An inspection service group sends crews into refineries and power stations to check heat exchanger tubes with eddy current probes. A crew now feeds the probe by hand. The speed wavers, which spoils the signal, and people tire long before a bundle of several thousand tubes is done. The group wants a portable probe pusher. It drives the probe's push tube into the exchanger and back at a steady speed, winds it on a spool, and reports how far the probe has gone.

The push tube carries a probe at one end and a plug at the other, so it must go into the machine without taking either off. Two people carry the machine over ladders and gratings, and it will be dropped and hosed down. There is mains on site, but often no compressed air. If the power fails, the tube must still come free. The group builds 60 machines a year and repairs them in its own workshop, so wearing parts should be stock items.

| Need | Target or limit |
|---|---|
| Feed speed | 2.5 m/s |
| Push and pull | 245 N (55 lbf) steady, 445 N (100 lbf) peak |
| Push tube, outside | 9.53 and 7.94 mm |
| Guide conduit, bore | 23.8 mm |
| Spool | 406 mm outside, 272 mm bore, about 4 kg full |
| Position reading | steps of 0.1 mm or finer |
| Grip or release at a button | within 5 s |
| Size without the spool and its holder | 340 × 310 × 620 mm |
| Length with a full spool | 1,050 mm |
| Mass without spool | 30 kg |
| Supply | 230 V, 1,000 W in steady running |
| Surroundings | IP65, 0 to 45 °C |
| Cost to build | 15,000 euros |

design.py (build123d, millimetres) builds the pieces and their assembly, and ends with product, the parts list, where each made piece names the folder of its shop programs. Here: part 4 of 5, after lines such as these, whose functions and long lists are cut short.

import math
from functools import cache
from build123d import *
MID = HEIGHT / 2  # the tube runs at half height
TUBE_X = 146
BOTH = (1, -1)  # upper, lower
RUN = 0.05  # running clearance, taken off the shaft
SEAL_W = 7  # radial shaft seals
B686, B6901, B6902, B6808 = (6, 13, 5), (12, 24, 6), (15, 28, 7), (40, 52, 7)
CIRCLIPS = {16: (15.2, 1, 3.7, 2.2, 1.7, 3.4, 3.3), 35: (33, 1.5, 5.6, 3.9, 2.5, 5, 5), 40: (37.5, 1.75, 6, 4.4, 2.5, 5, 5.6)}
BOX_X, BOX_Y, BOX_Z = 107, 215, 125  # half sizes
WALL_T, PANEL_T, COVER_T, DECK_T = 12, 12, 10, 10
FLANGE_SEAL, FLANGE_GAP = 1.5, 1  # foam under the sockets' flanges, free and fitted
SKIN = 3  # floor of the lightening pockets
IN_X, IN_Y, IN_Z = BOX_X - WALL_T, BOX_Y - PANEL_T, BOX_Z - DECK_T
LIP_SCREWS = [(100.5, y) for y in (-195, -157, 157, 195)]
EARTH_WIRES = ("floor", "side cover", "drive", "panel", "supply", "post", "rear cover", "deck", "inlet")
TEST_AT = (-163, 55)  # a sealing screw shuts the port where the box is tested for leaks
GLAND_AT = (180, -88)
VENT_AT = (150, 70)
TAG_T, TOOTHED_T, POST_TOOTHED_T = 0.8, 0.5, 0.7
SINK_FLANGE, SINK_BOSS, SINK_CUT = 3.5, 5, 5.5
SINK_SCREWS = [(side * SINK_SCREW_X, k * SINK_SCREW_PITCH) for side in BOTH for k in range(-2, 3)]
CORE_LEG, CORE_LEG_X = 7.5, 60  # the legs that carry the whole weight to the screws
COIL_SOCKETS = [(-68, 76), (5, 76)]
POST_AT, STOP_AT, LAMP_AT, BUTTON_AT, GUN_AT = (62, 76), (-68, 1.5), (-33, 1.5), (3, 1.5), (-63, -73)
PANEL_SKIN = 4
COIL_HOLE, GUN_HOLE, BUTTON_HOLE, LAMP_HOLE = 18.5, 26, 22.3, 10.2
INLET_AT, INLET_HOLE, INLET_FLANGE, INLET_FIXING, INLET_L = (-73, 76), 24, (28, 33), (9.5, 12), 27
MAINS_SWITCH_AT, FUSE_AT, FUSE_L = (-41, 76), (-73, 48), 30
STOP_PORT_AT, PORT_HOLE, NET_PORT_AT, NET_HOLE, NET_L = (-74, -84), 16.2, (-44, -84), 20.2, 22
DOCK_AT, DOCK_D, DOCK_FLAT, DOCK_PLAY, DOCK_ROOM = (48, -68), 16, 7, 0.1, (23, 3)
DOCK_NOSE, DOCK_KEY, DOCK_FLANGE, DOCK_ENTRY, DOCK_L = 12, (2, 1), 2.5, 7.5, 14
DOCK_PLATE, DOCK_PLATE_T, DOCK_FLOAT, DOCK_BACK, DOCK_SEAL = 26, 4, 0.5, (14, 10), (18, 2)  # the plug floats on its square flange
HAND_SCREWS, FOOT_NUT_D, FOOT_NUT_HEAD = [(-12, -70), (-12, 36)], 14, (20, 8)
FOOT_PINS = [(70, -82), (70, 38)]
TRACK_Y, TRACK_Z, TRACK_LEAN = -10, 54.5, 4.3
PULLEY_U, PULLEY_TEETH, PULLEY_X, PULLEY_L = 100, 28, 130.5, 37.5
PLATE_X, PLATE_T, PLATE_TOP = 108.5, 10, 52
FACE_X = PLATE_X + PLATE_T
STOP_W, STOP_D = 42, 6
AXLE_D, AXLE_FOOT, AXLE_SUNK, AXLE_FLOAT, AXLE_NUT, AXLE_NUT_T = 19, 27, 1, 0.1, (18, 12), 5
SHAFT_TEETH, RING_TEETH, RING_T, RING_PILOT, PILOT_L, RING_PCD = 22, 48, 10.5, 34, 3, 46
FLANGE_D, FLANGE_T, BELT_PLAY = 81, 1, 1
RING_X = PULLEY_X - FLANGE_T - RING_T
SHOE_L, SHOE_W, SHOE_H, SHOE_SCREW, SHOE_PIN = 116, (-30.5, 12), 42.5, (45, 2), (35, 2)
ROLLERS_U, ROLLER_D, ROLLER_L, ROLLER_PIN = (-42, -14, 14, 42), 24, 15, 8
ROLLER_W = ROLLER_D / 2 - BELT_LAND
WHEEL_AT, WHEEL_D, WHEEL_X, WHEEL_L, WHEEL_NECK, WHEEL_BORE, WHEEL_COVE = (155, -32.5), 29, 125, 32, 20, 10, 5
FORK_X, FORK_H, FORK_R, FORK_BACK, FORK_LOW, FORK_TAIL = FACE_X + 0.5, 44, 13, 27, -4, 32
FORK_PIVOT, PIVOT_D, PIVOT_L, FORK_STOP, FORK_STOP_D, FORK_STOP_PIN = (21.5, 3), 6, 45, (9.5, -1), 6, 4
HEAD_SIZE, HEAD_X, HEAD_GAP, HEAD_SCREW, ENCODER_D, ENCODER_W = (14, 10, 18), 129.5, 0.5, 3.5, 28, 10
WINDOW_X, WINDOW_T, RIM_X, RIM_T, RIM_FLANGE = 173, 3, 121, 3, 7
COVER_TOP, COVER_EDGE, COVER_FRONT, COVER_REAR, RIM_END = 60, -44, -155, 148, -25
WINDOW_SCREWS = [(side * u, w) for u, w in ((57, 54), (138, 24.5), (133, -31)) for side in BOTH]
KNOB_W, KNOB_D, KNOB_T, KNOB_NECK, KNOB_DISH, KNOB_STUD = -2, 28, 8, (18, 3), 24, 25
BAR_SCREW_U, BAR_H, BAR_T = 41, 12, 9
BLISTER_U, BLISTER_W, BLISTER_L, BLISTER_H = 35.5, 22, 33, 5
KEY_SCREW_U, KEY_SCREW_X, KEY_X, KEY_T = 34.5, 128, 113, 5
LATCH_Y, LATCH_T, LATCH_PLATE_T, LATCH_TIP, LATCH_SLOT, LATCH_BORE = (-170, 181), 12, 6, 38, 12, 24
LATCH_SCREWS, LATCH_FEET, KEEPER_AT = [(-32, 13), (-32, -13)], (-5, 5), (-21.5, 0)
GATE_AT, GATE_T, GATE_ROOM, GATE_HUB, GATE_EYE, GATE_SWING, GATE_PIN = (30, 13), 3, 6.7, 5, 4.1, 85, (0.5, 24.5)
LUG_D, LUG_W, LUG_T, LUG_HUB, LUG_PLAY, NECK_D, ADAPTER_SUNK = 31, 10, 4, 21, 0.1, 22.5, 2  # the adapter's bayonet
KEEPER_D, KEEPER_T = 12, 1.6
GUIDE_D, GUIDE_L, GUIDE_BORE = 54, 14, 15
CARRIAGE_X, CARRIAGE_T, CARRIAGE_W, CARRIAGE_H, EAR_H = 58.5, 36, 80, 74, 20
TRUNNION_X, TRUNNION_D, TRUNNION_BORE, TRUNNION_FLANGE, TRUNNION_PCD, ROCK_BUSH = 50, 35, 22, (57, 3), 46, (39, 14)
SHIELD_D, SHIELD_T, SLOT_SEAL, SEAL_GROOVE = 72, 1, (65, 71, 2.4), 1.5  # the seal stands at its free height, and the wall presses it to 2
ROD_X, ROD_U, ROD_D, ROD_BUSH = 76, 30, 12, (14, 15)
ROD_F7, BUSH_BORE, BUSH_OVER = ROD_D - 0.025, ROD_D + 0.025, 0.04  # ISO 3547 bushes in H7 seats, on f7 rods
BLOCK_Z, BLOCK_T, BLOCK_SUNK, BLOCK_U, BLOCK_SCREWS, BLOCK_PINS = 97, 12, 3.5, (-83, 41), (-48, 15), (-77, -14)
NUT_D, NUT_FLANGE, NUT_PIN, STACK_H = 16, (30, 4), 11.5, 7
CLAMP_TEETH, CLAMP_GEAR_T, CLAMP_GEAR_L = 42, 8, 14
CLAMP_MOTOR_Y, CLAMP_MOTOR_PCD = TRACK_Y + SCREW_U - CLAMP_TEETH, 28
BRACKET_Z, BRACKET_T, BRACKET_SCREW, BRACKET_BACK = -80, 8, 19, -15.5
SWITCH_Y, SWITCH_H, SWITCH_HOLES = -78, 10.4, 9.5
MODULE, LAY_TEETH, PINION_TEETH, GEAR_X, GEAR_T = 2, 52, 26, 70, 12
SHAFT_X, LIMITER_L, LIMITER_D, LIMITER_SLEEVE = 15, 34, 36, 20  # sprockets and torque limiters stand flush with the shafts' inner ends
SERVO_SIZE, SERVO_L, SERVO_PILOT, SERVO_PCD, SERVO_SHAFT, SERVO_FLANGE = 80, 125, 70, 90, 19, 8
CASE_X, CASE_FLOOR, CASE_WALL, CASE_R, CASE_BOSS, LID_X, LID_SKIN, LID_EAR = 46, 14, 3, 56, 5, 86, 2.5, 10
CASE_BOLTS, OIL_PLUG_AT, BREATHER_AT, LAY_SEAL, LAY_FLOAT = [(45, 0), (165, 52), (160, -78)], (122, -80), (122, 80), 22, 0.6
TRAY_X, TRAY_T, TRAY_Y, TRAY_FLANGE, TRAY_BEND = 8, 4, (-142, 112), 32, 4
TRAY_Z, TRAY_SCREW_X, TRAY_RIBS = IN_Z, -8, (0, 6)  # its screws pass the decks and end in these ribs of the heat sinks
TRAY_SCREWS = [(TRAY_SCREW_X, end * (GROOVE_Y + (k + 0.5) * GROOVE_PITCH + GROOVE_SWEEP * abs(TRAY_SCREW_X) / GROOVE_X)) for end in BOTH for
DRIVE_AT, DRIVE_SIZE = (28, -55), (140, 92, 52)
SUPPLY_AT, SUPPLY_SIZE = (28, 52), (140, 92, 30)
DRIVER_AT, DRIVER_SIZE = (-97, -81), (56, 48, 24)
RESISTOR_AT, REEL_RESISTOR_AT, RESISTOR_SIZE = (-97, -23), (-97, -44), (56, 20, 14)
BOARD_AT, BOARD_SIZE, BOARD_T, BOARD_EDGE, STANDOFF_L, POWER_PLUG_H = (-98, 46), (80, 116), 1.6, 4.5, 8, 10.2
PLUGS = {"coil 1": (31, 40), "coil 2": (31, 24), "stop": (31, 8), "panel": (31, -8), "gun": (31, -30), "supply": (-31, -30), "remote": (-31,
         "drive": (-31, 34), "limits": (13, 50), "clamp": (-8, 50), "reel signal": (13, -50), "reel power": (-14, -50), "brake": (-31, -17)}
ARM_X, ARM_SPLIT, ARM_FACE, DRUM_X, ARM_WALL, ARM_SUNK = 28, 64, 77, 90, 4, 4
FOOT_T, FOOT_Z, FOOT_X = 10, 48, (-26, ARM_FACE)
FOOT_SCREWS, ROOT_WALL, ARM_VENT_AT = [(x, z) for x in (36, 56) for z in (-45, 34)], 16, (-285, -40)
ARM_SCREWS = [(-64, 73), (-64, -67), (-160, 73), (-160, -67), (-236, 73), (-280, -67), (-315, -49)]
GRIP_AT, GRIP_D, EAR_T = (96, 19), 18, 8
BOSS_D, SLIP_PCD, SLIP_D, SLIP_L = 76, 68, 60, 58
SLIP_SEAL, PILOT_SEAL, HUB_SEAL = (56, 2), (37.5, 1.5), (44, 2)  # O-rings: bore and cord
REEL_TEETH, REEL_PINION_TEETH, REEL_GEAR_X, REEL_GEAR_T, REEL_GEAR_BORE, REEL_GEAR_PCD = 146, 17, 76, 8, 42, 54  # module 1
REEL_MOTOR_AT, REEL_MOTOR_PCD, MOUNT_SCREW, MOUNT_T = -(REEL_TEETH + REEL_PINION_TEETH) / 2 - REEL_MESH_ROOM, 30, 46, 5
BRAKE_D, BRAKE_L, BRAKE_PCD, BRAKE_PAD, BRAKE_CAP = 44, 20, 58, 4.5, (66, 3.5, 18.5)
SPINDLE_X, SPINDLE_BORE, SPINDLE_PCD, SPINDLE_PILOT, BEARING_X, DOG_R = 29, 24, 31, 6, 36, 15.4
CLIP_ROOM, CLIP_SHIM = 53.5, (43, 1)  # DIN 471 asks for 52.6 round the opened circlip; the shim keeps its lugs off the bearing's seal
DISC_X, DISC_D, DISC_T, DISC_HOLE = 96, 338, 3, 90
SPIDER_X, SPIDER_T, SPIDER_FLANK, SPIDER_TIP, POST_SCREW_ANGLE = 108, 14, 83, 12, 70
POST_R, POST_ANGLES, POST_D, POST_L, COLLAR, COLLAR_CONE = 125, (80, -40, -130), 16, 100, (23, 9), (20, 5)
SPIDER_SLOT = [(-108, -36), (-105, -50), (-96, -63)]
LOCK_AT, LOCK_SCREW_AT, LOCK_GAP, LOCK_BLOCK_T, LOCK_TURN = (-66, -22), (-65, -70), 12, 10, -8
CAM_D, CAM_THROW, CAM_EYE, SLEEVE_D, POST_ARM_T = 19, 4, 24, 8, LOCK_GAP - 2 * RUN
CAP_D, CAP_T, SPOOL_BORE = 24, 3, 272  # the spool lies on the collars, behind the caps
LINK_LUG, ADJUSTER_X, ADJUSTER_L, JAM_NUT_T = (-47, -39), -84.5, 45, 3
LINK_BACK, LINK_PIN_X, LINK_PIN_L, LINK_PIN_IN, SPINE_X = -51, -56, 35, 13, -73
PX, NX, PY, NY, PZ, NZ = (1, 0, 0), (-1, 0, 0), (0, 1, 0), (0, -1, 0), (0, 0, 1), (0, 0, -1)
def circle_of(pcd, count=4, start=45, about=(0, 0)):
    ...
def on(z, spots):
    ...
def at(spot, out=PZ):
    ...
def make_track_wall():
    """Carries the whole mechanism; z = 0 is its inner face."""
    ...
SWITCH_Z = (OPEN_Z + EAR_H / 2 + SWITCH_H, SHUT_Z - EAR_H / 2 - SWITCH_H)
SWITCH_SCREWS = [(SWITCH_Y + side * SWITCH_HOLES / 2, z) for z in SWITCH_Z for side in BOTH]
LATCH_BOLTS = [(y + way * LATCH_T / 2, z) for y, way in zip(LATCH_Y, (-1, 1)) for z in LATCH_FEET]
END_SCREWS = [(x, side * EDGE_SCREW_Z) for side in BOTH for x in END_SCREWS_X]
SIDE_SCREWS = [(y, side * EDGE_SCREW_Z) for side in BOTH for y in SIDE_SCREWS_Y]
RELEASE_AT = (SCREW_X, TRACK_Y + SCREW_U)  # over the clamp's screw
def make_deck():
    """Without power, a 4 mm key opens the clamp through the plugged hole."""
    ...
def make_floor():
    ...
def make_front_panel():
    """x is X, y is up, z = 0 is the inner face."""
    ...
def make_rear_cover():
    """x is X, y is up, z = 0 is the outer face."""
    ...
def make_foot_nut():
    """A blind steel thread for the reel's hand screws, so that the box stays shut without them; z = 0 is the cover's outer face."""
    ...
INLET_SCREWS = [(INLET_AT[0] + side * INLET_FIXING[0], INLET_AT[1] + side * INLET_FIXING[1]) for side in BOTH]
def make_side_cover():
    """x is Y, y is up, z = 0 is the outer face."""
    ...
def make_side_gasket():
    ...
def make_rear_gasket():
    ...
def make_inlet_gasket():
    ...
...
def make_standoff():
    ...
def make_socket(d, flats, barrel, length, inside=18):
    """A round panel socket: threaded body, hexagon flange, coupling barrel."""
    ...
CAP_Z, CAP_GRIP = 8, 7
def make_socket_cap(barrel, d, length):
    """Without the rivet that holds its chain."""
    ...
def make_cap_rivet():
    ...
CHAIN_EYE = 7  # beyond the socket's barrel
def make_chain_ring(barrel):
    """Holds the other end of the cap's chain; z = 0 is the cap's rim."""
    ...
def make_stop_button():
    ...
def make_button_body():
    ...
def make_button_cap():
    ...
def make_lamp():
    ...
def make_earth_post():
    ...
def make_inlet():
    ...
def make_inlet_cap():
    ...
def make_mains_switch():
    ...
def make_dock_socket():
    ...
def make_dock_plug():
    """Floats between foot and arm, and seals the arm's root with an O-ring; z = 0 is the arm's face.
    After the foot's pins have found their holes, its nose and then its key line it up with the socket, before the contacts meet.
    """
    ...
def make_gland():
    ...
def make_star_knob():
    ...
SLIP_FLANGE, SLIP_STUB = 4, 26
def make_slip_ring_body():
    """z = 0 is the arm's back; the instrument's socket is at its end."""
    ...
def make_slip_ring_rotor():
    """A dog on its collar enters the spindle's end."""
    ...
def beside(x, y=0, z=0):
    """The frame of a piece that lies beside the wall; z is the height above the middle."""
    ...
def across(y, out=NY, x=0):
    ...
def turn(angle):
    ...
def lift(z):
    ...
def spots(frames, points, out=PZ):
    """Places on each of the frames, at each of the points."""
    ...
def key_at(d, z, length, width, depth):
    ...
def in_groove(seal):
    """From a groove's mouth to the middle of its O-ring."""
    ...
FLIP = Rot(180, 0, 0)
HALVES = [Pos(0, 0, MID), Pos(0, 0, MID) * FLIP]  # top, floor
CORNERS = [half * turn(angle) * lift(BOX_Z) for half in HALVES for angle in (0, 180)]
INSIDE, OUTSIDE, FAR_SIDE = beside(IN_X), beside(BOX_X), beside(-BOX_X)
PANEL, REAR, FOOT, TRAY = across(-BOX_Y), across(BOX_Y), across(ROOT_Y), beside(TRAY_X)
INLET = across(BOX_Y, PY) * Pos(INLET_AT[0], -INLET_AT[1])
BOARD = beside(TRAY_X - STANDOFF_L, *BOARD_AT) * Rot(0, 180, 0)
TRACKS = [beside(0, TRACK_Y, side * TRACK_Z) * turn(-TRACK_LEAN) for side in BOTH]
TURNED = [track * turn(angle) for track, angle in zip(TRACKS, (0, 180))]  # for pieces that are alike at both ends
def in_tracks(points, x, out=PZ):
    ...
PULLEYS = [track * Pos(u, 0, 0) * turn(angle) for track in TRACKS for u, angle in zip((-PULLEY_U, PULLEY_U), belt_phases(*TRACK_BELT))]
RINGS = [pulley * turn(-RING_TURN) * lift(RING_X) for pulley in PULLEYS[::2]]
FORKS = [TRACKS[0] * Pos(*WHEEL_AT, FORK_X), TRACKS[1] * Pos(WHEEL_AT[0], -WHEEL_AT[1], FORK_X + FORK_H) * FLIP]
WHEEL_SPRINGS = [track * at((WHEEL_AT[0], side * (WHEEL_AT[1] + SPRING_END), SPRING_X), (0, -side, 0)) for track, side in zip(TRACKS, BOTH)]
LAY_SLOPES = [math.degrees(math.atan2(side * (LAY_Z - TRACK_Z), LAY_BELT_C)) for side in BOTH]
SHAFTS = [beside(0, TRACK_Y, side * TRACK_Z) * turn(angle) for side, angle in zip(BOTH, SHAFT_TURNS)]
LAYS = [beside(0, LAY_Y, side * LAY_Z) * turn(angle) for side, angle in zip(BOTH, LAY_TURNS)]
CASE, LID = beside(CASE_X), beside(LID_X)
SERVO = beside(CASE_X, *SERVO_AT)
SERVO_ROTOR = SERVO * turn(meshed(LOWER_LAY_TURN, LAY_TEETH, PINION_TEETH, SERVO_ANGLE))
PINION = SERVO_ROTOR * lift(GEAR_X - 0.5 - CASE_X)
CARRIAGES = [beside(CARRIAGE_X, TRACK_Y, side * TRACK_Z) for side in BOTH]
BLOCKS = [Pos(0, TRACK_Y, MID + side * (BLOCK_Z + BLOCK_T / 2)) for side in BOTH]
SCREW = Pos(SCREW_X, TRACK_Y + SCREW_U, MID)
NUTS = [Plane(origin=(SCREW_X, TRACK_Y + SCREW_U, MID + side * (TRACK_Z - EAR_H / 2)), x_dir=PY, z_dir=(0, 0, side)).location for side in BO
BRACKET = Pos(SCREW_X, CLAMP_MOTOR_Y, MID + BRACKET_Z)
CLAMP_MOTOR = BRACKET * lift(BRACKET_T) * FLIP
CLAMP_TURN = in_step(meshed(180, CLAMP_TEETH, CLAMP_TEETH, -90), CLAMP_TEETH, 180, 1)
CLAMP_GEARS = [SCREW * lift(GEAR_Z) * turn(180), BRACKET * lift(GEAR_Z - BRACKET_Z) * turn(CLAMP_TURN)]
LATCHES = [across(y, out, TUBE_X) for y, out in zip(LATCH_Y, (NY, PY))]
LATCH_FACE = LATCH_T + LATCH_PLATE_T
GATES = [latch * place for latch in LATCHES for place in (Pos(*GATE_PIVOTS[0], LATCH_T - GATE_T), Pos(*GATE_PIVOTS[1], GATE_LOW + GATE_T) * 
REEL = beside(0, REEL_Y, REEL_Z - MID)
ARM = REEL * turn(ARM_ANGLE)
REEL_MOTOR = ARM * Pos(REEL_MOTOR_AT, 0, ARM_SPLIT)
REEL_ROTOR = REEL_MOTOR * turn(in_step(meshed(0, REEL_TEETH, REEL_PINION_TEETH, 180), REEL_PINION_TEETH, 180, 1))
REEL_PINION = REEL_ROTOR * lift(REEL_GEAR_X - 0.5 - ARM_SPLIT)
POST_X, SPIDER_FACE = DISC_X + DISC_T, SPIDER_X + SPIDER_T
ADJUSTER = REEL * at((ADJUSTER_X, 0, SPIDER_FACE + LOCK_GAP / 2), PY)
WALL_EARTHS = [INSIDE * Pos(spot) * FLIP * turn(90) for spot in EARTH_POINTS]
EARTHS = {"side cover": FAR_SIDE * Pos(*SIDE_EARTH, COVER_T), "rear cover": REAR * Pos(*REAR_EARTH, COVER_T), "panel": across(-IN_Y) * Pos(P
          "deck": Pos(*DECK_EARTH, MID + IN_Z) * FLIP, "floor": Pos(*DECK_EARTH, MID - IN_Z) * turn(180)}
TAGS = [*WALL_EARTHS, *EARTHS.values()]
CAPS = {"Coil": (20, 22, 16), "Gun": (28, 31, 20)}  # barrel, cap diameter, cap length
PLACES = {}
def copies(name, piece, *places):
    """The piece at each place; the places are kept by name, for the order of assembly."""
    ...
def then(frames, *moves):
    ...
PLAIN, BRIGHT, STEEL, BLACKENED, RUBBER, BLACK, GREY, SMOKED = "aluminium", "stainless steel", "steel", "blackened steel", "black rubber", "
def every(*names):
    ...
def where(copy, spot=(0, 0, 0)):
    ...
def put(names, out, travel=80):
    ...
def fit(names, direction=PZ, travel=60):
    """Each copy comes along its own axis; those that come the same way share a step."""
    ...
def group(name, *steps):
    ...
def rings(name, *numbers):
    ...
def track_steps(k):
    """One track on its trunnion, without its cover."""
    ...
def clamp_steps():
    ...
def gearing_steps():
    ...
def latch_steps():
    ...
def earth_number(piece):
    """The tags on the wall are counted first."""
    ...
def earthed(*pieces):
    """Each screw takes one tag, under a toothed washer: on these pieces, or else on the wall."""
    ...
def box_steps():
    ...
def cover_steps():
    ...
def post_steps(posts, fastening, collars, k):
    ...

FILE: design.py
def reel_steps():
    return [
        *group("reel motor", put(every("Motor mount"), PX), put(every("Reel motor", "Reel motor shaft"), NX), fit(every("Reel motor screw")), put(every("Reel pinion"), PX),
               fit(every("Reel pinion screw"))),
        *group("foot", put(every("Reel foot"), NY), put(every("Dock plug"), PY), put(every("Dock seal"), PY)),
        *group("link", put(every("Cam link"), PX), fit(every("Link pin"))),
        *group("third post", put(every("Post arm"), PX), *post_steps(every("Spool post")[2:], fit(every("Post set screw")[2:]), every("Slide collar"), 1), fit(every("Jam nut")),
               fit(every("Grip spring")), put(["@link"], PZ), fit(every("Adjusting bolt"))),
        *group("lock", put(every("Lock shaft"), PX), put(every("Lock spring"), NX), put(every("Lock block"), NX), put(every("Lock cam"), NX), put(every("Lock pin"), NX),
               fit(every("Cam screw"))),
        *group("spider", put(every("Spider"), PX), *post_steps(every("Spool post")[:2], fit(every("Post set screw")[:2]), every("Post collar"), 0), put(["@third post"], PX),
               put(every("Guide sleeve"), PX), put(["@lock"], PX), fit(every("Lock washer"), travel=10), fit(every("Lock block screw", "Lock screw")),
               fit(every("Lock finger"), travel=10), fit(every("Finger screw")), put(every("Stay spacer"), NX), put(every("Disc"), NX), fit(every("Disc washer", "Stay screw")), fit(every("Disc screw", "Stay nut"))),
        *group("hub", put(every("Hub cap"), PX), fit(every("Socket gasket")), fit(every("Hub socket", "Hub pin")), fit(every("Socket screw", "Hub pin screw")), put(every("Hub seal"), NX)),
        # The front bearing is pressed onto the spindle first, and into the arm by a split ring on its outer race; the rear one is pressed on both races, with the anvil under the spindle
        *group("spindle", put(every("Spindle"), PX), put(rings("Reel bearing", 2), NX)),
        *group("reel", put(every("Arm case"), PX), put(["@spindle"], PX), put(rings("Reel bearing", 1), NX), put(every("Spindle shim"), NX), put(every("Spindle clip"), NX),
               fit(["Vent-2"]), fit(["Vent nut-2"]), put(["@reel motor"], PX), fit(every("Mount screw")), put(every("Reel gear"), PX), fit(every("Reel gear screw")), put(every("Grip"), PX),
               put(every("Arm cover"), PX), put(every("Reel seal"), PX), fit(every("Arm screw", "Grip screw")), put(every("Slip ring seal"), NX),
               put(every("Slip ring body", "Slip ring rotor"), NX), fit(every("Brake cap")), fit(every("Slip ring screw", "Brake cap screw")),
               put(["@foot"], NY), fit(every("Foot screw")), put(every("Pilot seal"), PX), put(["@spider"], PX), fit(every("Spider screw")), put(["@hub"], PX), fit(every("Hub screw"))),
        {"put": ["@reel"], "path": [[0, 12, 0], [150, 0, 0]]}, *fit(every("Hand screw")),
    ]


def order():
    return [
        {"put": ["Track wall-1"]}, *fit(every("Gland", "Test screw")), *earthed(), *put(every("Limit switch", "Switch plunger"), NX), *fit(every("Switch screw")),
        *latch_steps(), *clamp_steps(), *track_steps(0), *track_steps(1), *put(["@track 0"], PX, 120), *put(["@track 1"], PX, 120), *put(every("Trunnion clip"), NX),
        *gearing_steps(), *box_steps(), *cover_steps(), *reel_steps(),
    ]


def cable(d, colour, *corners, bodies=("frame",)):
    """Straight runs between corners that are bent to 3.6 diameters; a corner is X, Y and the height above the middle."""
    points = [Vector(x, y, MID + z) for x, y, z in corners]
    runs = [(b - a).normalized() for a, b in zip(points, points[1:])]
    through = [(points[0], runs[0])]
    for corner, before, after in zip(points[1:], runs, runs[1:]):
        reach = 3.6 * d * math.tan(math.radians(before.get_angle(after)) / 2)
        through += [(corner - before * reach, before), (corner + after * reach, after)]
    through.append((points[-1], runs[-1]))
    owners = [bodies[0]] * (len(through) - len(bodies)) + list(bodies)
    return {"d": d, "finish": colour, "through": [[body, [round(v, 2) for v in spot], [round(v, 3) for v in run]] for body, (spot, run) in zip(owners, through)]}


def tip(copy, spot=(0, 0, 0)):
    x, y, z = where(copy, spot)
    return x, y, z - MID


def off(copy, spot, direction, length):
    """A terminal of a piece, and the corner straight out from it."""
    return tip(copy, spot), tip(copy, tuple(Vector(spot) + Vector(direction) * length))


def plug(name, length, dx=0, dy=0):
    rise = POWER_PLUG_H if name in ("supply", "reel power", "clamp") else 0
    return off("Control board-1", (PLUGS[name][0] + dx, PLUGS[name][1] + dy, BOARD_T + rise), PZ, length - rise)


def terminal(copy, size, along, length):
    return off(copy, (along, 0, -size[2] - 8), NZ, length)


def into(ends):
    return ends[::-1]


def cables():
    def drive(along, length):
        return terminal("Servo drive-1", DRIVE_SIZE, along, length)

    def supply(along, length):
        return terminal("Power supply-1", SUPPLY_SIZE, along, length)

    def driver(along, length):
        return terminal("Reel driver-1", DRIVER_SIZE, along, length)

    def socket(copy, inside, length=22):
        return into(off(copy, (0, 0, -inside), NZ, length))

    def inlet(x, y, length=21):
        return off("Mains inlet-1", (x, y, -INLET_L), NZ, length)

    def rear(place, dx, dz, inside, length):
        """A terminal of a part in the rear cover, and the corner straight out from it."""
        return [(place[0] + dx, BOX_Y - inside - out, place[1] + dz) for out in (0, length)]

    def servo(k, length):
        return into(off("Servo case-1", (0, SERVO_SIZE / 2 + 12, SERVO_PLUGS[k]), PY, length))

    def tag(wire, length):
        """A wire's tag on the wall."""
        return off(f"Earth tag-{EARTH_WIRES.index(wire) + 1}", (0, -12, TAG_T), PZ, length)

    def bond(piece, length):
        return into(off(f"Earth tag-{earth_number(piece)}", (0, -12, TAG_T), PZ, length))

    brown, blue, earth, red = "brown plastic", "blue plastic", "#9ac020 plastic", "red plastic"
    found = [
        cable(2.8, earth, *inlet(-6, 0), (-70, 130, 108), (-52, -166, 108), *into(tag("inlet", 40))),
        cable(2.8, earth, *tag("post", 32), tip("Earth post-1", (0, 0, -16))),
        cable(2.8, earth, *tag("panel", 32), bond("panel", 0)[1]),
        cable(2.8, earth, *tag("supply", 170), (-64, -60, 90), *into(supply(42, 48))),
        cable(2.8, earth, *tag("drive", 140), *into(drive(0, 18))),
        cable(2.8, earth, *tag("side cover", 160), (-88, -90, 95), *bond("side cover", 24)),
        cable(2.8, earth, *tag("rear cover", 140), (-46, -120, 104), (-46, 130, 104), *bond("rear cover", 30)),
        cable(2.8, earth, *tag("deck", 130), *bond("deck", 21)),
        cable(2.8, earth, *tag("floor", 34), (60, -166, -92), *bond("floor", 22)),
        cable(2.8, brown, *inlet(-3, 6), *into(rear(FUSE_AT, -3, 0, FUSE_L, 17))),
        cable(2.8, brown, *rear(FUSE_AT, 3, 0, FUSE_L, 17), *into(rear(MAINS_SWITCH_AT, -4, -4, 36, 11))),
        cable(2.8, blue, *inlet(6, -4), *into(rear(MAINS_SWITCH_AT, -4, 4, 36, 11))),
        cable(7, "orange plastic", *drive(42, 32), (-84, 95, 75), *servo(0, 39)),
        cable(5, RUBBER, *drive(58, 22), (-72, 108, 58), *servo(1, 22)),
        cable(5, GREY, *plug("drive", 72), *into(drive(-58, 22))),
        cable(5, blue, *drive(-20, 36), (-88, 110, -70), *socket("Ethernet port-1", NET_L)),
        cable(4, GREY, *plug("remote", 90), (-91, -40, -96), (-91, 140, -96), *socket("Stop port-1", 18)),
        cable(4, GREY, *plug("reel signal", 44), *into(driver(-14, 22))),
        cable(5, RUBBER, *driver(19, 36), (-60, 120, -78), (42, 160, -68), tip("Dock socket-1", (0, 0, -DOCK_L))),
        cable(3, BLACK, *plug("brake", 64), (-82, 120, -100), (42, 160, -73), (DOCK_AT[0], BOX_Y - DOCK_L, DOCK_AT[1] - 5)),
        cable(5, RUBBER, *off("Dock plug-1", (0, 0, -DOCK_BACK[1]), NZ, 26), *into(off("Reel motor-1", (-FLAT_MOTOR_D / 2 - 5, 0, -16), NX, 100))),
        cable(4, RUBBER, tip("Slip ring rotor-1", (0, 0, SLIP_STUB)), tip("Hub socket-1", (0, 0, -10)), bodies=("reel",)),
        cable(4, GREY, *plug("coil 1", 66), *socket("Coil socket-1", 18, 36)),
        cable(4, GREY, *plug("coil 2", 30), (-31, -160, 76), *socket("Coil socket-2", 18, 18)),
        cable(4, GREY, *plug("stop", 66), *socket("Stop button-1", 42)),
        cable(5, GREY, *plug("gun", 48), *socket("Gun socket-1", 18, 46)),
        cable(3.5, RUBBER, *plug("encoder", 81), (-82, -48, -106), (-82, 90, -106), (30, *GLAND_AT), (FACE_X + 21, *GLAND_AT), (FACE_X + 14, 156, -112),
              *into(off("Read head-1", (HEAD_SIZE[0] / 2, 0, 9), PX, 28)), bodies=("frame", "lower track", "lower fork")),
    ]
    for k, side in enumerate(BOTH):
        mains, direct = (brown, blue)[k], (red, BLACK)[k]
        found += [
            cable(2.8, mains, *rear(MAINS_SWITCH_AT, 4, -side * 4, 36, 44), *into(supply(58 - 8 * k, 24))),
            cable(2.8, mains, *supply(30 - 8 * k, 40), *into(drive(16 - 8 * k, 18))),
            cable(2.4, direct, *supply(-50 - 6 * k, 18), *into(plug("supply", 46, dy=side * 2.5))),
            cable(2.4, direct, *plug("reel power", 44, dx=side * 2.5), *into(driver(7 - side * 2.5, 22))),
            cable(2.4, "white plastic", *terminal("Brake resistor-1", RESISTOR_SIZE, 16 + 5 * k, 50), *into(drive(-44 + 5 * k, 12))),
            cable(2.4, "white plastic", *terminal("Reel resistor-1", RESISTOR_SIZE, -7 + 5 * k, 32), *into(driver(-7 + 5 * k, 22))),
            cable(1.8, direct, *plug("clamp", 20 + 3 * k, dx=side * 2.5), (-22 - 3 * k, -156, 96), (60, -156, 66 + 4 * k), *into(off("Clamp motor-1", Vector(MOTOR_TAGS[k]) - (0, 0, 3.5), NZ, 22))),
            cable(1.4, direct, *plug("panel", 24, dy=1 + 2 * k), (-25, -152, 20 + 3 * k), *into(off("Clamp button-1", (side * 5, 0, -36), NZ, 16))),
            cable(1.4, direct, *plug("panel", 38, dy=-1 - 2 * k), *into(off("Power lamp-1", (side * 2, 0, -22), NZ, 28))),
            *[cable(1.4, direct, *plug("limits", 9 + 2 * (2 * n + k), dx=3 - 2 * (2 * n + k)), (-11 - 2 * (2 * n + k), -148, 101), (92, -148, 101 - 2 * (2 * n + k)),
                    *[(92, -148, 10 - 2 * k)] * n, *into(off(f"Limit switch-{n + 1}", (side * 8, 6, 3.2), PY, 8 + 2 * k))) for n in (0, 1)],
        ]
    for kind, n in (("Coil", 1), ("Coil", 2), ("Gun", 1)):
        barrel, d, _ = CAPS[kind]
        (x, y, z), (eye, root, _) = tip(f"{kind} cap rivet-{n}", (0, 0, 2)), tip(f"{kind} chain ring-{n}", (-barrel / 2 - CHAIN_EYE, 0, -TAG_T / 2))
        low = z - d / 2 - 15
        found.append(cable(2, BRIGHT, (x, y, z - 4), (x, y - 2, low), (eye, root - 2, low), (eye, root, z - 3.5)))  # the cap's chain
    return found


if __name__ == "__main__":
    assembly = Compound(children=[
        # housing
        *copies("Track wall", make_track_wall(), INSIDE),  # Track wall
        *copies("Deck", make_deck(), HALVES[0] * lift(IN_Z)),  # Deck
        *copies("Floor", make_floor(), HALVES[1] * lift(IN_Z)),  # Floor
        *copies("Front panel", make_front_panel(), across(-IN_Y)),  # Front panel
        *copies("Rear cover", make_rear_cover(), REAR),  # Rear cover
        *copies("Side cover", make_side_cover(), FAR_SIDE),  # Side cover
        *copies("Side gasket", make_side_gasket(), beside(COVER_T - BOX_X)),  # Side gasket
        *copies("Rear gasket", make_rear_gasket(), across(BOX_Y - COVER_T)),  # Rear gasket
        *copies("Heat sink", make_heat_sink(), HALVES[0] * lift(BOX_Z)),  # Heat sink
        *copies("Floor sink", make_floor_sink(), HALVES[1] * lift(BOX_Z)),  # Floor sink
        *copies("Sink screw", make_sunk_screw(3, 10), spots(HALVES, on(IN_Z, SINK_SCREWS), NZ)),  # Sink screw
        *copies("Handle core", make_handle_core(), CORNERS),  # Handle core
        *copies("Bumper", make_bumper(), CORNERS),  # Bumper
        *copies("Bumper screw", make_cap_screw(5, 20), spots(CORNERS, on(CORE_LEG, BUMPER_SCREWS))),  # Bumper screw
        *copies("Deck screw", make_sunk_screw(4, 12), spots(HALVES, on(BOX_Z, LIP_SCREWS))),  # Deck screw
        *copies("Panel screw", make_sunk_screw(4, 20), spots(PANEL, on(0, END_SCREWS))),  # Panel screw
        *copies("Rear screw", make_sunk_screw(4, 20), spots(REAR, on(0, END_SCREWS), NZ)),  # Rear screw
        *copies("Side screw", make_sunk_screw(4, 20), spots(FAR_SIDE, on(0, SIDE_SCREWS), NZ)),  # Side screw
        *copies("Earth screw", make_cap_screw(4, 8), then(WALL_EARTHS, lift(TAG_T + TOOTHED_T))),  # Earth screw
        *copies("Earth tag", make_earth_tag(), TAGS),  # Earth tag
        *copies("Earth washer", make_ring(4.3, 8, TOOTHED_T), then(TAGS, lift(TAG_T))),  # Earth washer
        *copies("Test screw", make_button_screw(4, 8), spots(OUTSIDE, on(0, [TEST_AT]))),  # Test screw
        *copies("Tag screw", make_cap_screw(4, 6), then(EARTHS.values(), lift(TAG_T + TOOTHED_T))),  # Tag screw
        *copies("Screw plug", make_screw_plug(), CASE * at((*OIL_PLUG_AT, 0), NZ), HALVES[0] * Pos(*RELEASE_AT, BOX_Z - SINK_BOSS)),  # Screw plug
        *copies("Gland", make_gland(), spots(OUTSIDE, on(0, [GLAND_AT]))),  # Gland
        *copies("Vent", make_socket(12, 17, 15, 6, 10), spots(FAR_SIDE, on(0, [VENT_AT]), NZ), spots(ARM, on(ARM_X, [ARM_VENT_AT]), NZ)),  # Vent
        *copies("Vent nut", make_nut(12, 17, 4), spots(FAR_SIDE, on(SKIN - 0.5, [VENT_AT])), spots(ARM, on(ARM_X + SKIN, [ARM_VENT_AT]))),  # Vent nut
        # control panel and rear ports
        *copies("Coil socket", make_socket(18, 25, 20, 15), spots(PANEL, on(0, COIL_SOCKETS))),  # Coil socket
        *copies("Coil nut", make_nut(18, 23, 3), spots(PANEL, on(-PANEL_SKIN, COIL_SOCKETS), NZ)),  # Coil nut
        *copies("Coil cap", make_socket_cap(*CAPS["Coil"]), spots(PANEL, on(CAP_Z, COIL_SOCKETS))),  # Coil cap
        *copies("Coil cap rivet", make_cap_rivet(), then(PLACES["Coil cap"], lift(CAPS["Coil"][2]))),  # Coil cap rivet
        *copies("Coil chain ring", make_chain_ring(CAPS["Coil"][0]), PLACES["Coil cap"]),  # Coil chain ring
        *copies("Gun socket", make_socket(25, 33, 28, 15), spots(PANEL, on(0, [GUN_AT]))),  # Gun socket
        *copies("Gun nut", make_nut(25, 31, 4), spots(PANEL, on(-PANEL_SKIN, [GUN_AT]), NZ)),  # Gun nut
        *copies("Gun cap", make_socket_cap(*CAPS["Gun"]), spots(PANEL, on(CAP_Z, [GUN_AT]))),  # Gun cap
        *copies("Gun cap rivet", make_cap_rivet(), then(PLACES["Gun cap"], lift(CAPS["Gun"][2]))),  # Gun cap rivet
        *copies("Gun chain ring", make_chain_ring(CAPS["Gun"][0]), PLACES["Gun cap"]),  # Gun chain ring
        *copies("Stop legend", make_ring(BUTTON_HOLE, 44, 0.8), spots(PANEL, on(0, [STOP_AT]))),  # Stop legend
        *copies("Stop button", make_stop_button(), spots(PANEL, on(0.8, [STOP_AT]))),  # Stop button
        *copies("Clamp button", make_button_body(), spots(PANEL, on(0, [BUTTON_AT]))),  # Clamp button
        *copies("Clamp button cap", make_button_cap(), PLACES["Clamp button"]),  # Clamp button cap
        *copies("Button nut", make_nut(22, 27, 4), spots(PANEL, on(-PANEL_SKIN, [STOP_AT, BUTTON_AT]), NZ)),  # Button nut
        *copies("Power lamp", make_lamp(), spots(PANEL, on(0, [LAMP_AT]))),  # Power lamp
        *copies("Lamp nut", make_nut(10, 13, 3), spots(PANEL, on(-PANEL_SKIN, [LAMP_AT]), NZ)),  # Lamp nut
        *copies("Earth post", make_earth_post(), spots(PANEL, on(0, [POST_AT]))),  # Earth post
        *copies("Post washer", make_ring(6.4, 11, POST_TOOTHED_T), spots(PANEL, on(-PANEL_SKIN, [POST_AT]), NZ)),  # Post washer
        *copies("Post nut", make_nut(6, 10, 5.2), then(PLACES["Post washer"], lift(POST_TOOTHED_T))),  # Post nut
        *copies("Inlet gasket", make_inlet_gasket(), INLET),  # Inlet gasket
        *copies("Mains inlet", make_inlet(), INLET * lift(FLANGE_GAP)),  # Mains inlet
        *copies("Inlet cap", make_inlet_cap(), PLACES["Mains inlet"]),  # Inlet cap
        *copies("Inlet screw", make_button_screw(3, 8), spots(REAR, on(-3 - FLANGE_GAP, INLET_SCREWS), NZ)),  # Inlet screw
        *copies("Mains switch", make_mains_switch(), spots(REAR, on(0, [MAINS_SWITCH_AT]), NZ)),  # Mains switch
        *copies("Switch nut", make_nut(22, 27, 4), spots(REAR, on(PANEL_SKIN, [MAINS_SWITCH_AT]))),  # Switch nut
        *copies("Fuse holder", make_socket(16, 19, 15, 12, FUSE_L), spots(REAR, on(0, [FUSE_AT]), NZ)),  # Fuse holder
        *copies("Stop port", make_socket(16, 19, 12, 14), spots(REAR, on(0, [STOP_PORT_AT]), NZ)),  # Stop port
        *copies("Stop bridge", make_socket_cap(12, 15, 14), then(PLACES["Stop port"], lift(14 - CAP_GRIP))),  # Stop bridge
        *copies("Ethernet port", make_socket(20, 24, 22, 14, NET_L), spots(REAR, on(0, [NET_PORT_AT]), NZ)),  # Ethernet port
        *copies("Ethernet nut", make_nut(20, 24, 4), spots(REAR, on(PANEL_SKIN, [NET_PORT_AT]))),  # Ethernet nut
        *copies("Port cap", make_socket_cap(22, 26, 11), then(PLACES["Ethernet port"], lift(14 - CAP_GRIP))),  # Port cap
        *copies("Dock socket", make_dock_socket(), REAR * Pos(DOCK_AT) * FLIP),  # Dock socket
        *copies("Port nut", make_nut(16, 19, 3), spots(REAR, on(PANEL_SKIN, [STOP_PORT_AT, DOCK_AT, FUSE_AT]))),  # Port nut
        *copies("Foot nut", make_foot_nut(), spots(REAR, on(0, HAND_SCREWS))),  # Foot nut
        *copies("Foot pin", make_ring(0, 6, 16), spots(REAR, on(6, FOOT_PINS), NZ)),  # Foot pin
        # electronics
        *copies("Tray", make_tray(), TRAY),  # Tray
        *copies("Tray screw", make_cap_screw(3, 14), spots(HALVES, on(TRAY_Z - TRAY_T, TRAY_SCREWS), NZ)),  # Tray screw
        *copies("Servo drive", make_unit(DRIVE_SIZE), TRAY * Pos(DRIVE_AT)),  # Servo drive
        *copies("Power supply", make_unit(SUPPLY_SIZE), TRAY * Pos(SUPPLY_AT)),  # Power supply
        *copies("Reel driver", make_unit(DRIVER_SIZE), TRAY * Pos(DRIVER_AT)),  # Reel driver
        *copies("Brake resistor", make_unit(RESISTOR_SIZE), TRAY * Pos(RESISTOR_AT)),  # Brake resistor
        *copies("Reel resistor", make_unit(RESISTOR_SIZE), TRAY * Pos(REEL_RESISTOR_AT)),  # Reel resistor
        *copies("Unit screw", make_cap_screw(4, 6), spots(TRAY, on(-2, UNIT_SCREWS), NZ)),  # Unit screw
        *copies("Standoff", make_standoff(), spots(TRAY, on(0, STANDOFFS), NZ)),  # Standoff
        *copies("Control board", make_control_board(), BOARD),  # Control board
        *copies("Board screw", make_button_screw(3, 6), spots(BOARD, on(BOARD_T, BOARD_HOLES))),  # Board screw
        # feed motor and gearing
        *copies("Servo case", make_servo_case(), SERVO),  # Servo case
        *copies("Servo shaft", make_servo_shaft(), SERVO_ROTOR),  # Servo shaft
        *copies("Servo screw", make_cap_screw(5, 20), spots(SERVO, on(-SERVO_FLANGE, circle_of(SERVO_PCD)), NZ)),  # Servo screw
        *copies("Servo pinion", make_servo_pinion(), PINION),  # Servo pinion
        *copies("Servo key", make_key(6, KEY_L), SERVO_ROTOR * key_at(*SERVO_KEY)),  # Servo key
        *copies("Pinion set screw", make_set_screw(5, 6), PINION * at((0, SERVO_SHAFT / 2 + 6, -4.5), PY)),  # Pinion set screw
        *copies("Gear case", make_gear_case(), CASE),  # Gear case
        *copies("Gear lid", make_gear_lid(), LID),  # Gear lid
        *copies("Breather", make_breather(), spots(CASE, on(0, [BREATHER_AT]), NZ)),  # Breather
        *copies("Lid screw", make_sunk_screw(4, 16), spots(LID, on(LID_T, CASE_SCREWS))),  # Lid screw
        *copies("Case pin", make_ring(0, 4, 12), spots(LID, on(-6, CASE_PINS))),  # Case pin
        *copies("Case washer", make_ring(6.4, 12, 1.6), spots(LID, on(0, CASE_BOLTS), NZ)),  # Case washer
        *copies("Case bolt", make_cap_screw(6, 16), then(PLACES["Case washer"], lift(1.6))),  # Case bolt
        *copies("Lay shaft", make_lay_shaft(), then(LAYS, lift(SHAFT_X))),  # Lay shaft
        *copies("Lay gear", make_lay_gear(), then(LAYS, lift(GEAR_X))),  # Lay gear
        *copies("Gear key", make_key(4, 14), then(LAYS, lift(SHAFT_X) * key_at(*GEAR_KEY))),  # Gear key
        *copies("Gear set screw", make_set_screw(5, 6), spots(LAYS, [(0, 7.5 + 6, GEAR_X - 4)], PY)),  # Gear set screw
        *copies("Lay bearing inner", make_inner_ring(B6901), then(LAYS, lift(CASE_X + CASE_FLOOR - B6901[2]), lift(LID_X))),  # Lay bearing inner
        *copies("Lay bearing outer", make_outer_ring(B6901), PLACES["Lay bearing inner"]),  # Lay bearing outer
        *copies("Lay spring", make_ring(19.5, 23.6, 0.5), then(LAYS, lift(LID_X + B6901[2] + 0.05))),  # Lay spring
        *copies("Lay seal", make_lay_seal(), then(LAYS, lift(CASE_X))),  # Lay seal
        *copies("Sprocket", make_sprocket(), then(LAYS, lift(SHAFT_X))),  # Sprocket
        *copies("Limiter hub", make_limiter_hub(), then(SHAFTS, lift(SHAFT_X))),  # Limiter hub
        *copies("Limiter pulley", make_limiter_pulley(), PLACES["Limiter hub"]),  # Limiter pulley
        *copies("Sprocket key", make_key(4, KEY_L), then(SHAFTS + LAYS, lift(SHAFT_X) * key_at(*SPROCKET_KEY))),  # Sprocket key
        *copies("Sprocket screw", make_set_screw(4, 6), *[spots(PLACES[hub], [(0, B6901[0] / 2 + 6, z)], PY)
                                                          for hub, z in (("Limiter hub", LIMITER_SCREW_Z), ("Sprocket", SPROCKET_SCREW_Z))]),  # Sprocket screw
        *copies("Lay belt", make_belt(LAY_BELT, 15), [beside(SHAFT_X + SPROCKET_FACE / 2, TRACK_Y, side * TRACK_Z) * turn(slope) for side, slope in zip(BOTH, LAY_SLOPES)]),  # Lay belt
        # clamp
        *copies("Carriage", make_carriage(), CARRIAGES),  # Carriage

        *copies("Rock bush", make_ring(TRUNNION_D, *ROCK_BUSH), then(CARRIAGES, lift(0), lift(CARRIAGE_T - ROCK_BUSH[1]))),  # Rock bush
        *copies("Rock seal", make_o_ring(34, 2.5), then(CARRIAGES, lift(CARRIAGE_T / 2))),  # Rock seal
        *copies("Rod bush", make_ring(BUSH_BORE, ROD_BUSH[0] + BUSH_OVER, ROD_BUSH[1]), [place for frame in CARRIAGES for way, out in zip(BOTH, (PY, NY))
                 for place in spots(frame, on(ROD_X - CARRIAGE_X, pair((ROD_U, way * (CARRIAGE_H / 2 - ROD_BUSH[1])))), out)]),  # Rod bush
        *copies("Slot seal", make_slot_seal(), then(CARRIAGES, lift(CARRIAGE_T - SEAL_GROOVE))),  # Slot seal
        *copies("Guide rod", make_ring(0, ROD_F7, 2 * (BLOCK_Z + BLOCK_T)), spots(BLOCKS[1], [(ROD_X, side * ROD_U, -BLOCK_T / 2) for side in BOTH])),  # Guide rod
        *copies("Rod block", make_rod_block(), BLOCKS),  # Rod block
        *copies("Block screw", make_cap_screw(5, 40), spots(BLOCKS, [(CARRIAGE_X + BLOCK_SUNK, u, 0) for u in BLOCK_SCREWS], NX)),  # Block screw
        *copies("Block pin", make_ring(0, 6, 12), spots(BLOCKS, [(IN_X - 6, u, 0) for u in BLOCK_PINS], PX)),  # Block pin
        *copies("Rod screw", make_set_screw(5, 10), spots(BLOCKS, [(ROD_X - ROD_F7 / 2 - 10, side * ROD_U, 0) for side in BOTH], NX)),  # Rod screw
        *copies("Screw bush", make_flanged_bush(), SCREW * lift(BLOCK_Z), SCREW * lift(-BLOCK_Z) * FLIP),  # Screw bush
        *copies("Lead screw", make_lead_screw(), SCREW),  # Lead screw
        *copies("Lead nut", make_lead_nut(), NUTS),  # Lead nut
        *copies("Nut pin", make_ring(0, 3, 24), then(NUTS, Pos(NUT_PIN, 0, -NUT_FLANGE[1] - 2))),  # Nut pin
        *copies("Spring stack", make_spring_stack(), then(NUTS, lift(EAR_H))),  # Spring stack
        *copies("Nut clip", make_circlip(NUT_D), then(NUTS, lift(EAR_H + STACK_H))),  # Nut clip
        *copies("Clamp gear", make_clamp_gear(), CLAMP_GEARS),  # Clamp gear
        *copies("Clamp gear screw", make_set_screw(4, 5), spots(CLAMP_GEARS, [(MOTOR_FLAT + 5, 0, CLAMP_GEAR_L - 3)], PX)),  # Clamp gear screw
        *copies("Motor bracket", make_motor_bracket(), BRACKET),  # Motor bracket
        *copies("Bracket screw", make_cap_screw(4, 45), spots(BRACKET, [(BRACKET_BACK, side * BRACKET_SCREW, BRACKET_T / 2) for side in BOTH], NX)),  # Bracket screw
        *copies("Clamp gearbox", make_clamp_gearbox(), CLAMP_MOTOR),  # Clamp gearbox
        *copies("Clamp motor", make_clamp_motor(), CLAMP_MOTOR),  # Clamp motor
        *copies("Clamp motor shaft", make_clamp_motor_shaft(), CLAMP_MOTOR * turn(-CLAMP_TURN)),  # Clamp motor shaft
        *copies("Clamp motor screw", make_sunk_screw(3, 12), spots(BRACKET, on(0, circle_of(CLAMP_MOTOR_PCD)), NZ)),  # Clamp motor screw
        *copies("Limit switch", make_limit_switch(), [beside(IN_X - 6.4, SWITCH_Y, z) * turn(angle) for z, angle in zip(SWITCH_Z, (0, 180))]),  # Limit switch
        *copies("Switch plunger", make_switch_plunger(), PLACES["Limit switch"]),  # Switch plunger
        *copies("Switch screw", make_cap_screw(2, 12), spots(INSIDE, on(-6.4, SWITCH_SCREWS), NZ)),  # Switch screw
        # tracks
        *copies("Upper track plate", make_upper_track_plate(), TRACKS[0] * lift(PLATE_X)),  # Upper track plate
        *copies("Lower track plate", make_lower_track_plate(), TRACKS[1] * lift(PLATE_X)),  # Lower track plate
        *copies("Stop pin", make_ring(0, STOP_D, 12), in_tracks([(0, STOP_W)], PLATE_X + 6, NZ)),  # Stop pin
        *copies("Trunnion", make_trunnion(), then(TRACKS, lift(TRUNNION_X))),  # Trunnion
        *copies("Trunnion screw", make_sunk_screw(4, 8), spots(TRACKS, on(FACE_X, circle_of(TRUNNION_PCD)))),  # Trunnion screw
        *copies("Trunnion clip", make_circlip(TRUNNION_D), then(TRACKS, lift(TRUNNION_X + CLIP_Z - 1.5))),  # Trunnion clip
        *copies("Slot shield", make_slot_shield(), then(TRACKS, lift(PLATE_X - SHIELD_T))),  # Slot shield
        *copies("Track shaft", make_track_shaft(), then(SHAFTS, lift(SHAFT_X))),  # Track shaft
        *copies("Head bearing inner", make_inner_ring(B6902), then(SHAFTS, lift(HEAD_BEARING_X))),  # Head bearing inner
        *copies("Head bearing outer", make_outer_ring(B6902), PLACES["Head bearing inner"]),  # Head bearing outer
        *copies("Tail bearing inner", make_inner_ring(B6901), then(SHAFTS, lift(TRUNNION_X))),  # Tail bearing inner
        *copies("Tail bearing outer", make_outer_ring(B6901), PLACES["Tail bearing inner"]),  # Tail bearing outer
        *copies("Shaft shim", make_ring(B6901[0], 15, TRUNNION_X - SHAFT_X - LIMITER_L), then(SHAFTS, lift(SHAFT_X + LIMITER_L))),  # Shaft shim
        *copies("Shaft seal", make_shaft_seal(17, B6902[1]), then(TRACKS, lift(FACE_X - SEAL_W))),  # Shaft seal
        *copies("Pulley axle", make_pulley_axle(), then(PULLEYS, lift(FACE_X - AXLE_SUNK))),  # Pulley axle
        *copies("Pulley", make_pulley(), then(PULLEYS, lift(PULLEY_X))),  # Pulley
        *copies("Pulley bearing inner", make_inner_ring(B6902), then(PULLEYS, *[lift(PULLEY_X + z) for z in BEARING_Z])),  # Pulley bearing inner
        *copies("Pulley bearing outer", make_outer_ring(B6902), PLACES["Pulley bearing inner"]),  # Pulley bearing outer
        *copies("Axle washer", make_ring(6.4, 18, 1.6), then(PULLEYS, lift(AXLE_END))),  # Axle washer
        *copies("Axle screw", make_button_screw(6, 50), then(PULLEYS, lift(AXLE_END + 1.6))),  # Axle screw
        *copies("Axle nut", make_axle_nut(), then(TRACKS, *[Pos(u, w, PLATE_X) for u, w in pair((PULLEY_U, 0))])),  # Axle nut
        *copies("Belt flange", make_belt_flange(), then(PULLEYS, lift(PULLEY_X - FLANGE_T))),  # Belt flange
        *copies("Flange screw", make_button_screw(4, 8), spots(PULLEYS[1::2], on(PULLEY_X - FLANGE_T, circle_of(RING_PCD)), NZ)),  # Flange screw
        *copies("Drive ring", make_drive_ring(), RINGS),  # Drive ring
        *copies("Ring screw", make_sunk_screw(4, 18), spots(PULLEYS[::2], on(RING_X, circle_of(RING_PCD)), NZ)),  # Ring screw
        *copies("First belt", make_belt(FIRST_BELT, 9), then(TRACKS, Pos(-PULLEY_U, 0, RING_X + (FLANGE_T + RING_T) / 2))),  # First belt
        *copies("Track belt", make_track_belt(), then(TRACKS, Pos(-PULLEY_U, 0, TUBE_X))),  # Track belt
        *copies("Shoe", make_shoe(), then(TURNED, lift(FACE_X))),  # Shoe
        *copies("Shoe pin", make_ring(0, 5, 12), in_tracks(pair(SHOE_PIN), FACE_X - 6)),  # Shoe pin
        *copies("Shoe screw", make_cap_screw(6, 45), in_tracks(pair(SHOE_SCREW), FACE_X + SHOE_H - 6.5)),  # Shoe screw
        *copies("Roller core", make_roller_core(), in_tracks([(u, ROLLER_W) for u in ROLLERS_U], TUBE_X - ROLLER_L / 2)),  # Roller core
        *copies("Roller tyre", make_roller_tyre(), PLACES["Roller core"]),  # Roller tyre
        *copies("Roller pin", make_ring(0, 8, 30), in_tracks([(u, ROLLER_W) for u in ROLLERS_U], TUBE_X - 15)),  # Roller pin
        *copies("Wheel fork", make_wheel_fork(), FORKS),  # Wheel fork
        *copies("Fork screw", make_shoulder_screw(), in_tracks([at_wheel(FORK_PIVOT)], FACE_X)),  # Fork screw
        *copies("Fork shim", make_ring(PIVOT_D, 12, FORK_X - FACE_X), PLACES["Fork screw"]),  # Fork shim
        *copies("Fork pin", make_ring(0, FORK_STOP_PIN, 12), in_tracks([FORK_PIN_AT], FACE_X - 7)),  # Fork pin
        *copies("Wheel spring", make_wheel_spring(), WHEEL_SPRINGS),  # Wheel spring
        *copies("Measuring wheel", make_measuring_wheel(), in_tracks([WHEEL_AT], WHEEL_X)),  # Measuring wheel
        *copies("Wheel bearing inner", make_inner_ring(B686), then(PLACES["Measuring wheel"], lift(0), lift(WHEEL_L - B686[2]))),  # Wheel bearing inner
        *copies("Wheel bearing outer", make_outer_ring(B686), PLACES["Wheel bearing inner"]),  # Wheel bearing outer
        *copies("Wheel shim", make_ring(B686[0], 8, 1), then(PLACES["Measuring wheel"], lift(-1), lift(WHEEL_L))),  # Wheel shim
        *copies("Wheel spacer", make_ring(B686[0] + 0.2, 8, WHEEL_L - 2 * B686[2]), then(PLACES["Measuring wheel"], lift(B686[2]))),  # Wheel spacer
        *copies("Wheel pin", make_ring(0, B686[0] - 0.01, 50), in_tracks([WHEEL_AT], FORK_X + FORK_H - 50)),  # Wheel pin
        *copies("Wheel pin screw", make_set_screw(3, 8), spots(FORKS, [(0.005 - B686[0] / 2 - 8, 0, AXLE_SCREW_Z)], NX)),  # Wheel pin screw
        *copies("Encoder ring", make_ring(WHEEL_NECK, ENCODER_D, ENCODER_W), PLACES["Measuring wheel"][1]),  # Encoder ring
        *copies("Read head", make_read_head(), FORKS[1] * Plane(origin=HEAD_AT, x_dir=PY, z_dir=NX).location),  # Read head
        *copies("Head screw", make_cap_screw(3, 25), spots(PLACES["Read head"], on(HEAD_SIZE[2], pair((HEAD_SCREW, 0))))),  # Head screw
        # track covers
        *copies("Upper rim", make_upper_rim(), TRACKS[0] * lift(RIM_X)),  # Upper rim
        *copies("Lower rim", make_lower_rim(), TRACKS[1] * lift(RIM_X)),  # Lower rim
        *copies("Rim insert", make_insert(), in_tracks(WINDOW_SCREWS, WINDOW_X)),  # Rim insert
        *copies("Window", make_window(), TRACKS[0] * lift(WINDOW_X), TRACKS[1] * lift(WINDOW_X + WINDOW_T) * FLIP),  # Window
        *copies("Blister", make_blister(), then(TURNED, *[Pos(u, w, WINDOW_X + WINDOW_T) for u, w in pair((BLISTER_U, COVER_EDGE))])),  # Blister
        *copies("Cover bar", make_cover_bar(), then(TURNED, Pos(0, KNOB_W, WINDOW_X - BAR_H))),  # Cover bar
        *copies("Window screw", make_button_screw(4, 8), in_tracks(WINDOW_SCREWS, WINDOW_X + WINDOW_T)),  # Window screw
        *copies("Bar screw", make_button_screw(4, 12), in_tracks(BAR_SCREWS, WINDOW_X + WINDOW_T)),  # Bar screw
        *copies("Cover key", make_cover_key(), then(TURNED, Plane(origin=(0, PLATE_TOP, KEY_SCREW_X), x_dir=NX, z_dir=PY).location)),  # Cover key
        *copies("Key screw", make_button_screw(4, 8), spots(TURNED, [(side * KEY_SCREW_U, COVER_TOP, KEY_SCREW_X) for side in BOTH], PY)),  # Key screw
        *copies("Cover knob", make_cover_knob(), in_tracks([(0, KNOB_W)], WINDOW_X + WINDOW_T)),  # Cover knob
        # latches
        *copies("Latch body", make_latch_body(), LATCHES),  # Latch body
        *copies("Latch plate", make_latch_plate(), then(LATCHES, lift(LATCH_T))),  # Latch plate
        *copies("Latch seal", make_ring(5.7, 9.2, 1), spots(INSIDE, on(0, LATCH_BOLTS), NZ)),  # Latch seal
        *copies("Latch bolt", make_cap_screw(5, 20), spots(INSIDE, on(-1, LATCH_BOLTS), NZ)),  # Latch bolt
        *copies("Latch screw", make_cap_screw(4, 16), spots(LATCHES, on(LATCH_FACE, LATCH_SCREWS))),  # Latch screw
        *copies("Gate screw", make_sunk_screw(4, 18), spots(LATCHES, on(LATCH_FACE, GATE_PIVOTS))),  # Gate screw
        *copies("Thumb gate", make_thumb_gate(), GATES[0]),  # Thumb gate
        *copies("Gate", make_gate(), GATES[1:]),  # Gate
        *copies("Gate pin", make_ring(0, 3, 10), [place * Pos(*GATE_PIN, z) for place, z in zip(GATES, (0, GATE_T - 10) * 2)]),  # Gate pin
        *copies("Gate spring", make_ring(4.3, 9, 0.5), then(GATES, lift(-0.55))),  # Gate spring
        *copies("Gate spacer", make_ring(4.2, 8, GATE_T), then(GATES, lift(GATE_T - GATE_ROOM))),  # Gate spacer
        *copies("Conduit adapter", make_conduit_adapter(), LATCHES[0] * lift(LATCH_FACE)),  # Conduit adapter
        *copies("Keeper washer", make_ring(4.3, KEEPER_D, KEEPER_T), spots(LATCHES[0], on(LATCH_FACE - ADAPTER_SUNK, [KEEPER_AT]))),  # Keeper washer
        *copies("Keeper screw", make_button_screw(4, 16), then(PLACES["Keeper washer"], lift(KEEPER_T))),  # Keeper screw
        *copies("Entry guide", make_entry_guide(), LATCHES[1] * lift(LATCH_FACE)),  # Entry guide
        *copies("Guide screw", make_cap_screw(4, 30), spots(LATCHES[1], on(LATCH_FACE + GUIDE_L, [KEEPER_AT]))),  # Guide screw
        # reel arm
        *copies("Arm case", make_arm_case(), ARM * lift(ARM_X)),  # Arm case
        *copies("Arm cover", make_arm_cover(), ARM * lift(ARM_SPLIT)),  # Arm cover
        *copies("Arm screw", make_cap_screw(4, 40), spots(ARM, on(ARM_X + ARM_SUNK, ARM_SCREWS), NZ)),  # Arm screw
        *copies("Grip", make_grip(), ARM * Pos(*GRIP_AT, ARM_X + EAR_T)),  # Grip
        *copies("Grip screw", make_sunk_screw(5, 16), spots(ARM, on(ARM_X, [GRIP_AT]), NZ), spots(ARM, on(DRUM_X, [GRIP_AT]))),  # Grip screw
        *copies("Reel foot", make_reel_foot(), FOOT),  # Reel foot
        *copies("Foot screw", make_sunk_screw(5, 20), spots(FOOT, on(FOOT_T, FOOT_SCREWS))),  # Foot screw
        *copies("Hand screw", make_star_knob(), spots(FOOT, on(0, HAND_SCREWS), NZ)),  # Hand screw
        *copies("Dock plug", make_dock_plug(), FOOT * Pos(DOCK_AT)),  # Dock plug
        *copies("Dock seal", make_o_ring(*DOCK_SEAL), FOOT * Pos(DOCK_AT) * in_groove(DOCK_SEAL)),  # Dock seal
        *copies("Reel motor", make_reel_motor(), REEL_MOTOR),  # Reel motor
        *copies("Reel motor shaft", make_reel_motor_shaft(), REEL_ROTOR),  # Reel motor shaft
        *copies("Brake cap", make_brake_cap(), ARM * Pos(REEL_MOTOR_AT, 0, ARM_X) * FLIP),  # Brake cap
        *copies("Brake cap screw", make_cap_screw(3, 8), spots(ARM, on(ARM_X - BRAKE_CAP[1], BRAKE_SCREWS), NZ)),  # Brake cap screw
        *copies("Motor mount", make_motor_mount(), REEL_MOTOR),  # Motor mount
        *copies("Reel motor screw", make_sunk_screw(4, 10), spots(REEL_MOTOR, on(MOUNT_T, circle_of(REEL_MOTOR_PCD)))),  # Reel motor screw
        *copies("Mount screw", make_sunk_screw(5, 16), spots(ARM, on(ARM_SPLIT + MOUNT_T, MOUNT_SCREWS))),  # Mount screw
        *copies("Reel pinion", make_reel_pinion(), REEL_PINION),  # Reel pinion
        *copies("Reel pinion screw", make_set_screw(3, 4), REEL_PINION * at((REEL_FLAT + 4, 0, -3), PX)),  # Reel pinion screw
        *copies("Reel gear", make_reel_gear(), ARM * lift(REEL_GEAR_X)),  # Reel gear
        *copies("Reel gear screw", make_sunk_screw(4, 14), spots(ARM, on(REEL_GEAR_X + REEL_GEAR_T, circle_of(REEL_GEAR_PCD)))),  # Reel gear screw
        *copies("Spindle", make_spindle(), ARM * lift(SPINDLE_X)),  # Spindle
        *copies("Reel bearing inner", make_inner_ring(B6808), ARM * lift(BEARING_X), ARM * lift(ARM_SPLIT - B6808[2])),  # Reel bearing inner
        *copies("Reel bearing outer", make_outer_ring(B6808), PLACES["Reel bearing inner"]),  # Reel bearing outer
        *copies("Spindle shim", make_ring(B6808[0] + 0.1, *CLIP_SHIM), ARM * lift(CLIP_X)),  # Spindle shim
        *copies("Spindle clip", make_circlip(B6808[0]), ARM * lift(CLIP_X - CIRCLIPS[B6808[0]][1])),  # Spindle clip
        *copies("Pilot seal", make_o_ring(*PILOT_SEAL), ARM * lift(PILOT_SEAL_X)),  # Pilot seal
        *copies("Reel seal", make_shaft_seal(B6808[0] - RUN, B6808[1]), ARM * lift(DRUM_X + 4 - SEAL_W)),  # Reel seal
        *copies("Slip ring body", make_slip_ring_body(), ARM * lift(ARM_X)),  # Slip ring body
        *copies("Slip ring rotor", make_slip_ring_rotor(), ARM * lift(ARM_X)),  # Slip ring rotor
        *copies("Slip ring seal", make_o_ring(*SLIP_SEAL), ARM * lift(ARM_X) * in_groove(SLIP_SEAL)),  # Slip ring seal
        *copies("Slip ring screw", make_cap_screw(4, 12), spots(ARM, on(ARM_X - SLIP_FLANGE, circle_of(SLIP_PCD)), NZ)),  # Slip ring screw
        # reel
        *copies("Spider", make_spider(), REEL * lift(SPIDER_X)),  # Spider
        *copies("Spider screw", make_sunk_screw(4, 16), spots(ARM, on(SPIDER_FACE, circle_of(SPINDLE_PCD)))),  # Spider screw
        *copies("Disc", make_disc(), REEL * lift(DISC_X)),  # Disc
        *copies("Spool post", make_spool_post(), spots(REEL, on(POST_X, POSTS))),  # Spool post
        *copies("Post set screw", make_set_screw(4, 4), [REEL * Pos(post) * turn(angle) * at((POST_D / 2 + 3.99, 0, x), PX) for post, angle, x in zip(
            POSTS, (*[angle + POST_SCREW_ANGLE for angle in POST_ANGLES[:2]], 0), (*[SPIDER_X + SPIDER_T / 2] * 2, SPIDER_FACE + LOCK_GAP / 2))]),  # Post set screw
        *copies("Post collar", make_collar(0.97 * POST_D), then(PLACES["Spool post"][:2], lift(0), lift(POST_L) * FLIP)),  # Post collar
        *copies("Slide collar", make_collar(POST_D - 0.08), then(PLACES["Spool post"][2:], lift(0), lift(POST_L) * FLIP)),  # Slide collar
        *copies("Post cap", make_ring(6.4, CAP_D, CAP_T), then(PLACES["Spool post"], lift(POST_L)), PLACES["Spool post"][2] * FLIP),  # Post cap
        *copies("Cap screw", make_button_screw(6, 12), then(PLACES["Post cap"], lift(CAP_T))),  # Cap screw
        *copies("Disc washer", make_ring(6.4, 18, 1.6), spots(REEL, on(DISC_X, POSTS[:2]), NZ)),  # Disc washer
        *copies("Disc screw", make_button_screw(6, 16), then(PLACES["Disc washer"], lift(1.6))),  # Disc screw
        *copies("Post arm", make_post_arm(), REEL * lift(SPIDER_FACE + RUN)),  # Post arm
        *copies("Cam link", make_cam_link(), PLACES["Post arm"]),  # Cam link
        *copies("Link pin", make_ring(0, 6, LINK_PIN_L), spots(REEL, [(LINK_PIN_X, LINK_LUG[0] + LINK_PIN_IN, SPIDER_FACE + LOCK_GAP / 2)], NY)),  # Link pin
        *copies("Adjusting bolt", make_hex_bolt(6, ADJUSTER_L, 10, 4), ADJUSTER * lift(LINK_LUG[1])),  # Adjusting bolt
        *copies("Jam nut", make_nut(6, 10, JAM_NUT_T), ADJUSTER * lift(JAM_SEAT)),  # Jam nut
        *copies("Grip spring", make_grip_spring(), ADJUSTER * lift(JAM_SEAT + JAM_NUT_T)),  # Grip spring
        *copies("Stay screw", make_button_screw(5, 30), spots(REEL, on(SPIDER_FACE, SPIDER_SLOT[:1]))),  # Stay screw
        *copies("Stay spacer", make_ring(5.3, 10, SPIDER_X - POST_X), spots(REEL, on(POST_X, SPIDER_SLOT[:1]))),  # Stay spacer
        *copies("Stay nut", make_nut(5, 8, 2.7), spots(REEL, on(DISC_X, SPIDER_SLOT[:1]), NZ)),  # Stay nut
        *copies("Guide sleeve", make_ring(5.3, SLEEVE_D, LOCK_GAP), spots(REEL, on(SPIDER_FACE, [LOCK_SCREW_AT]))),  # Guide sleeve
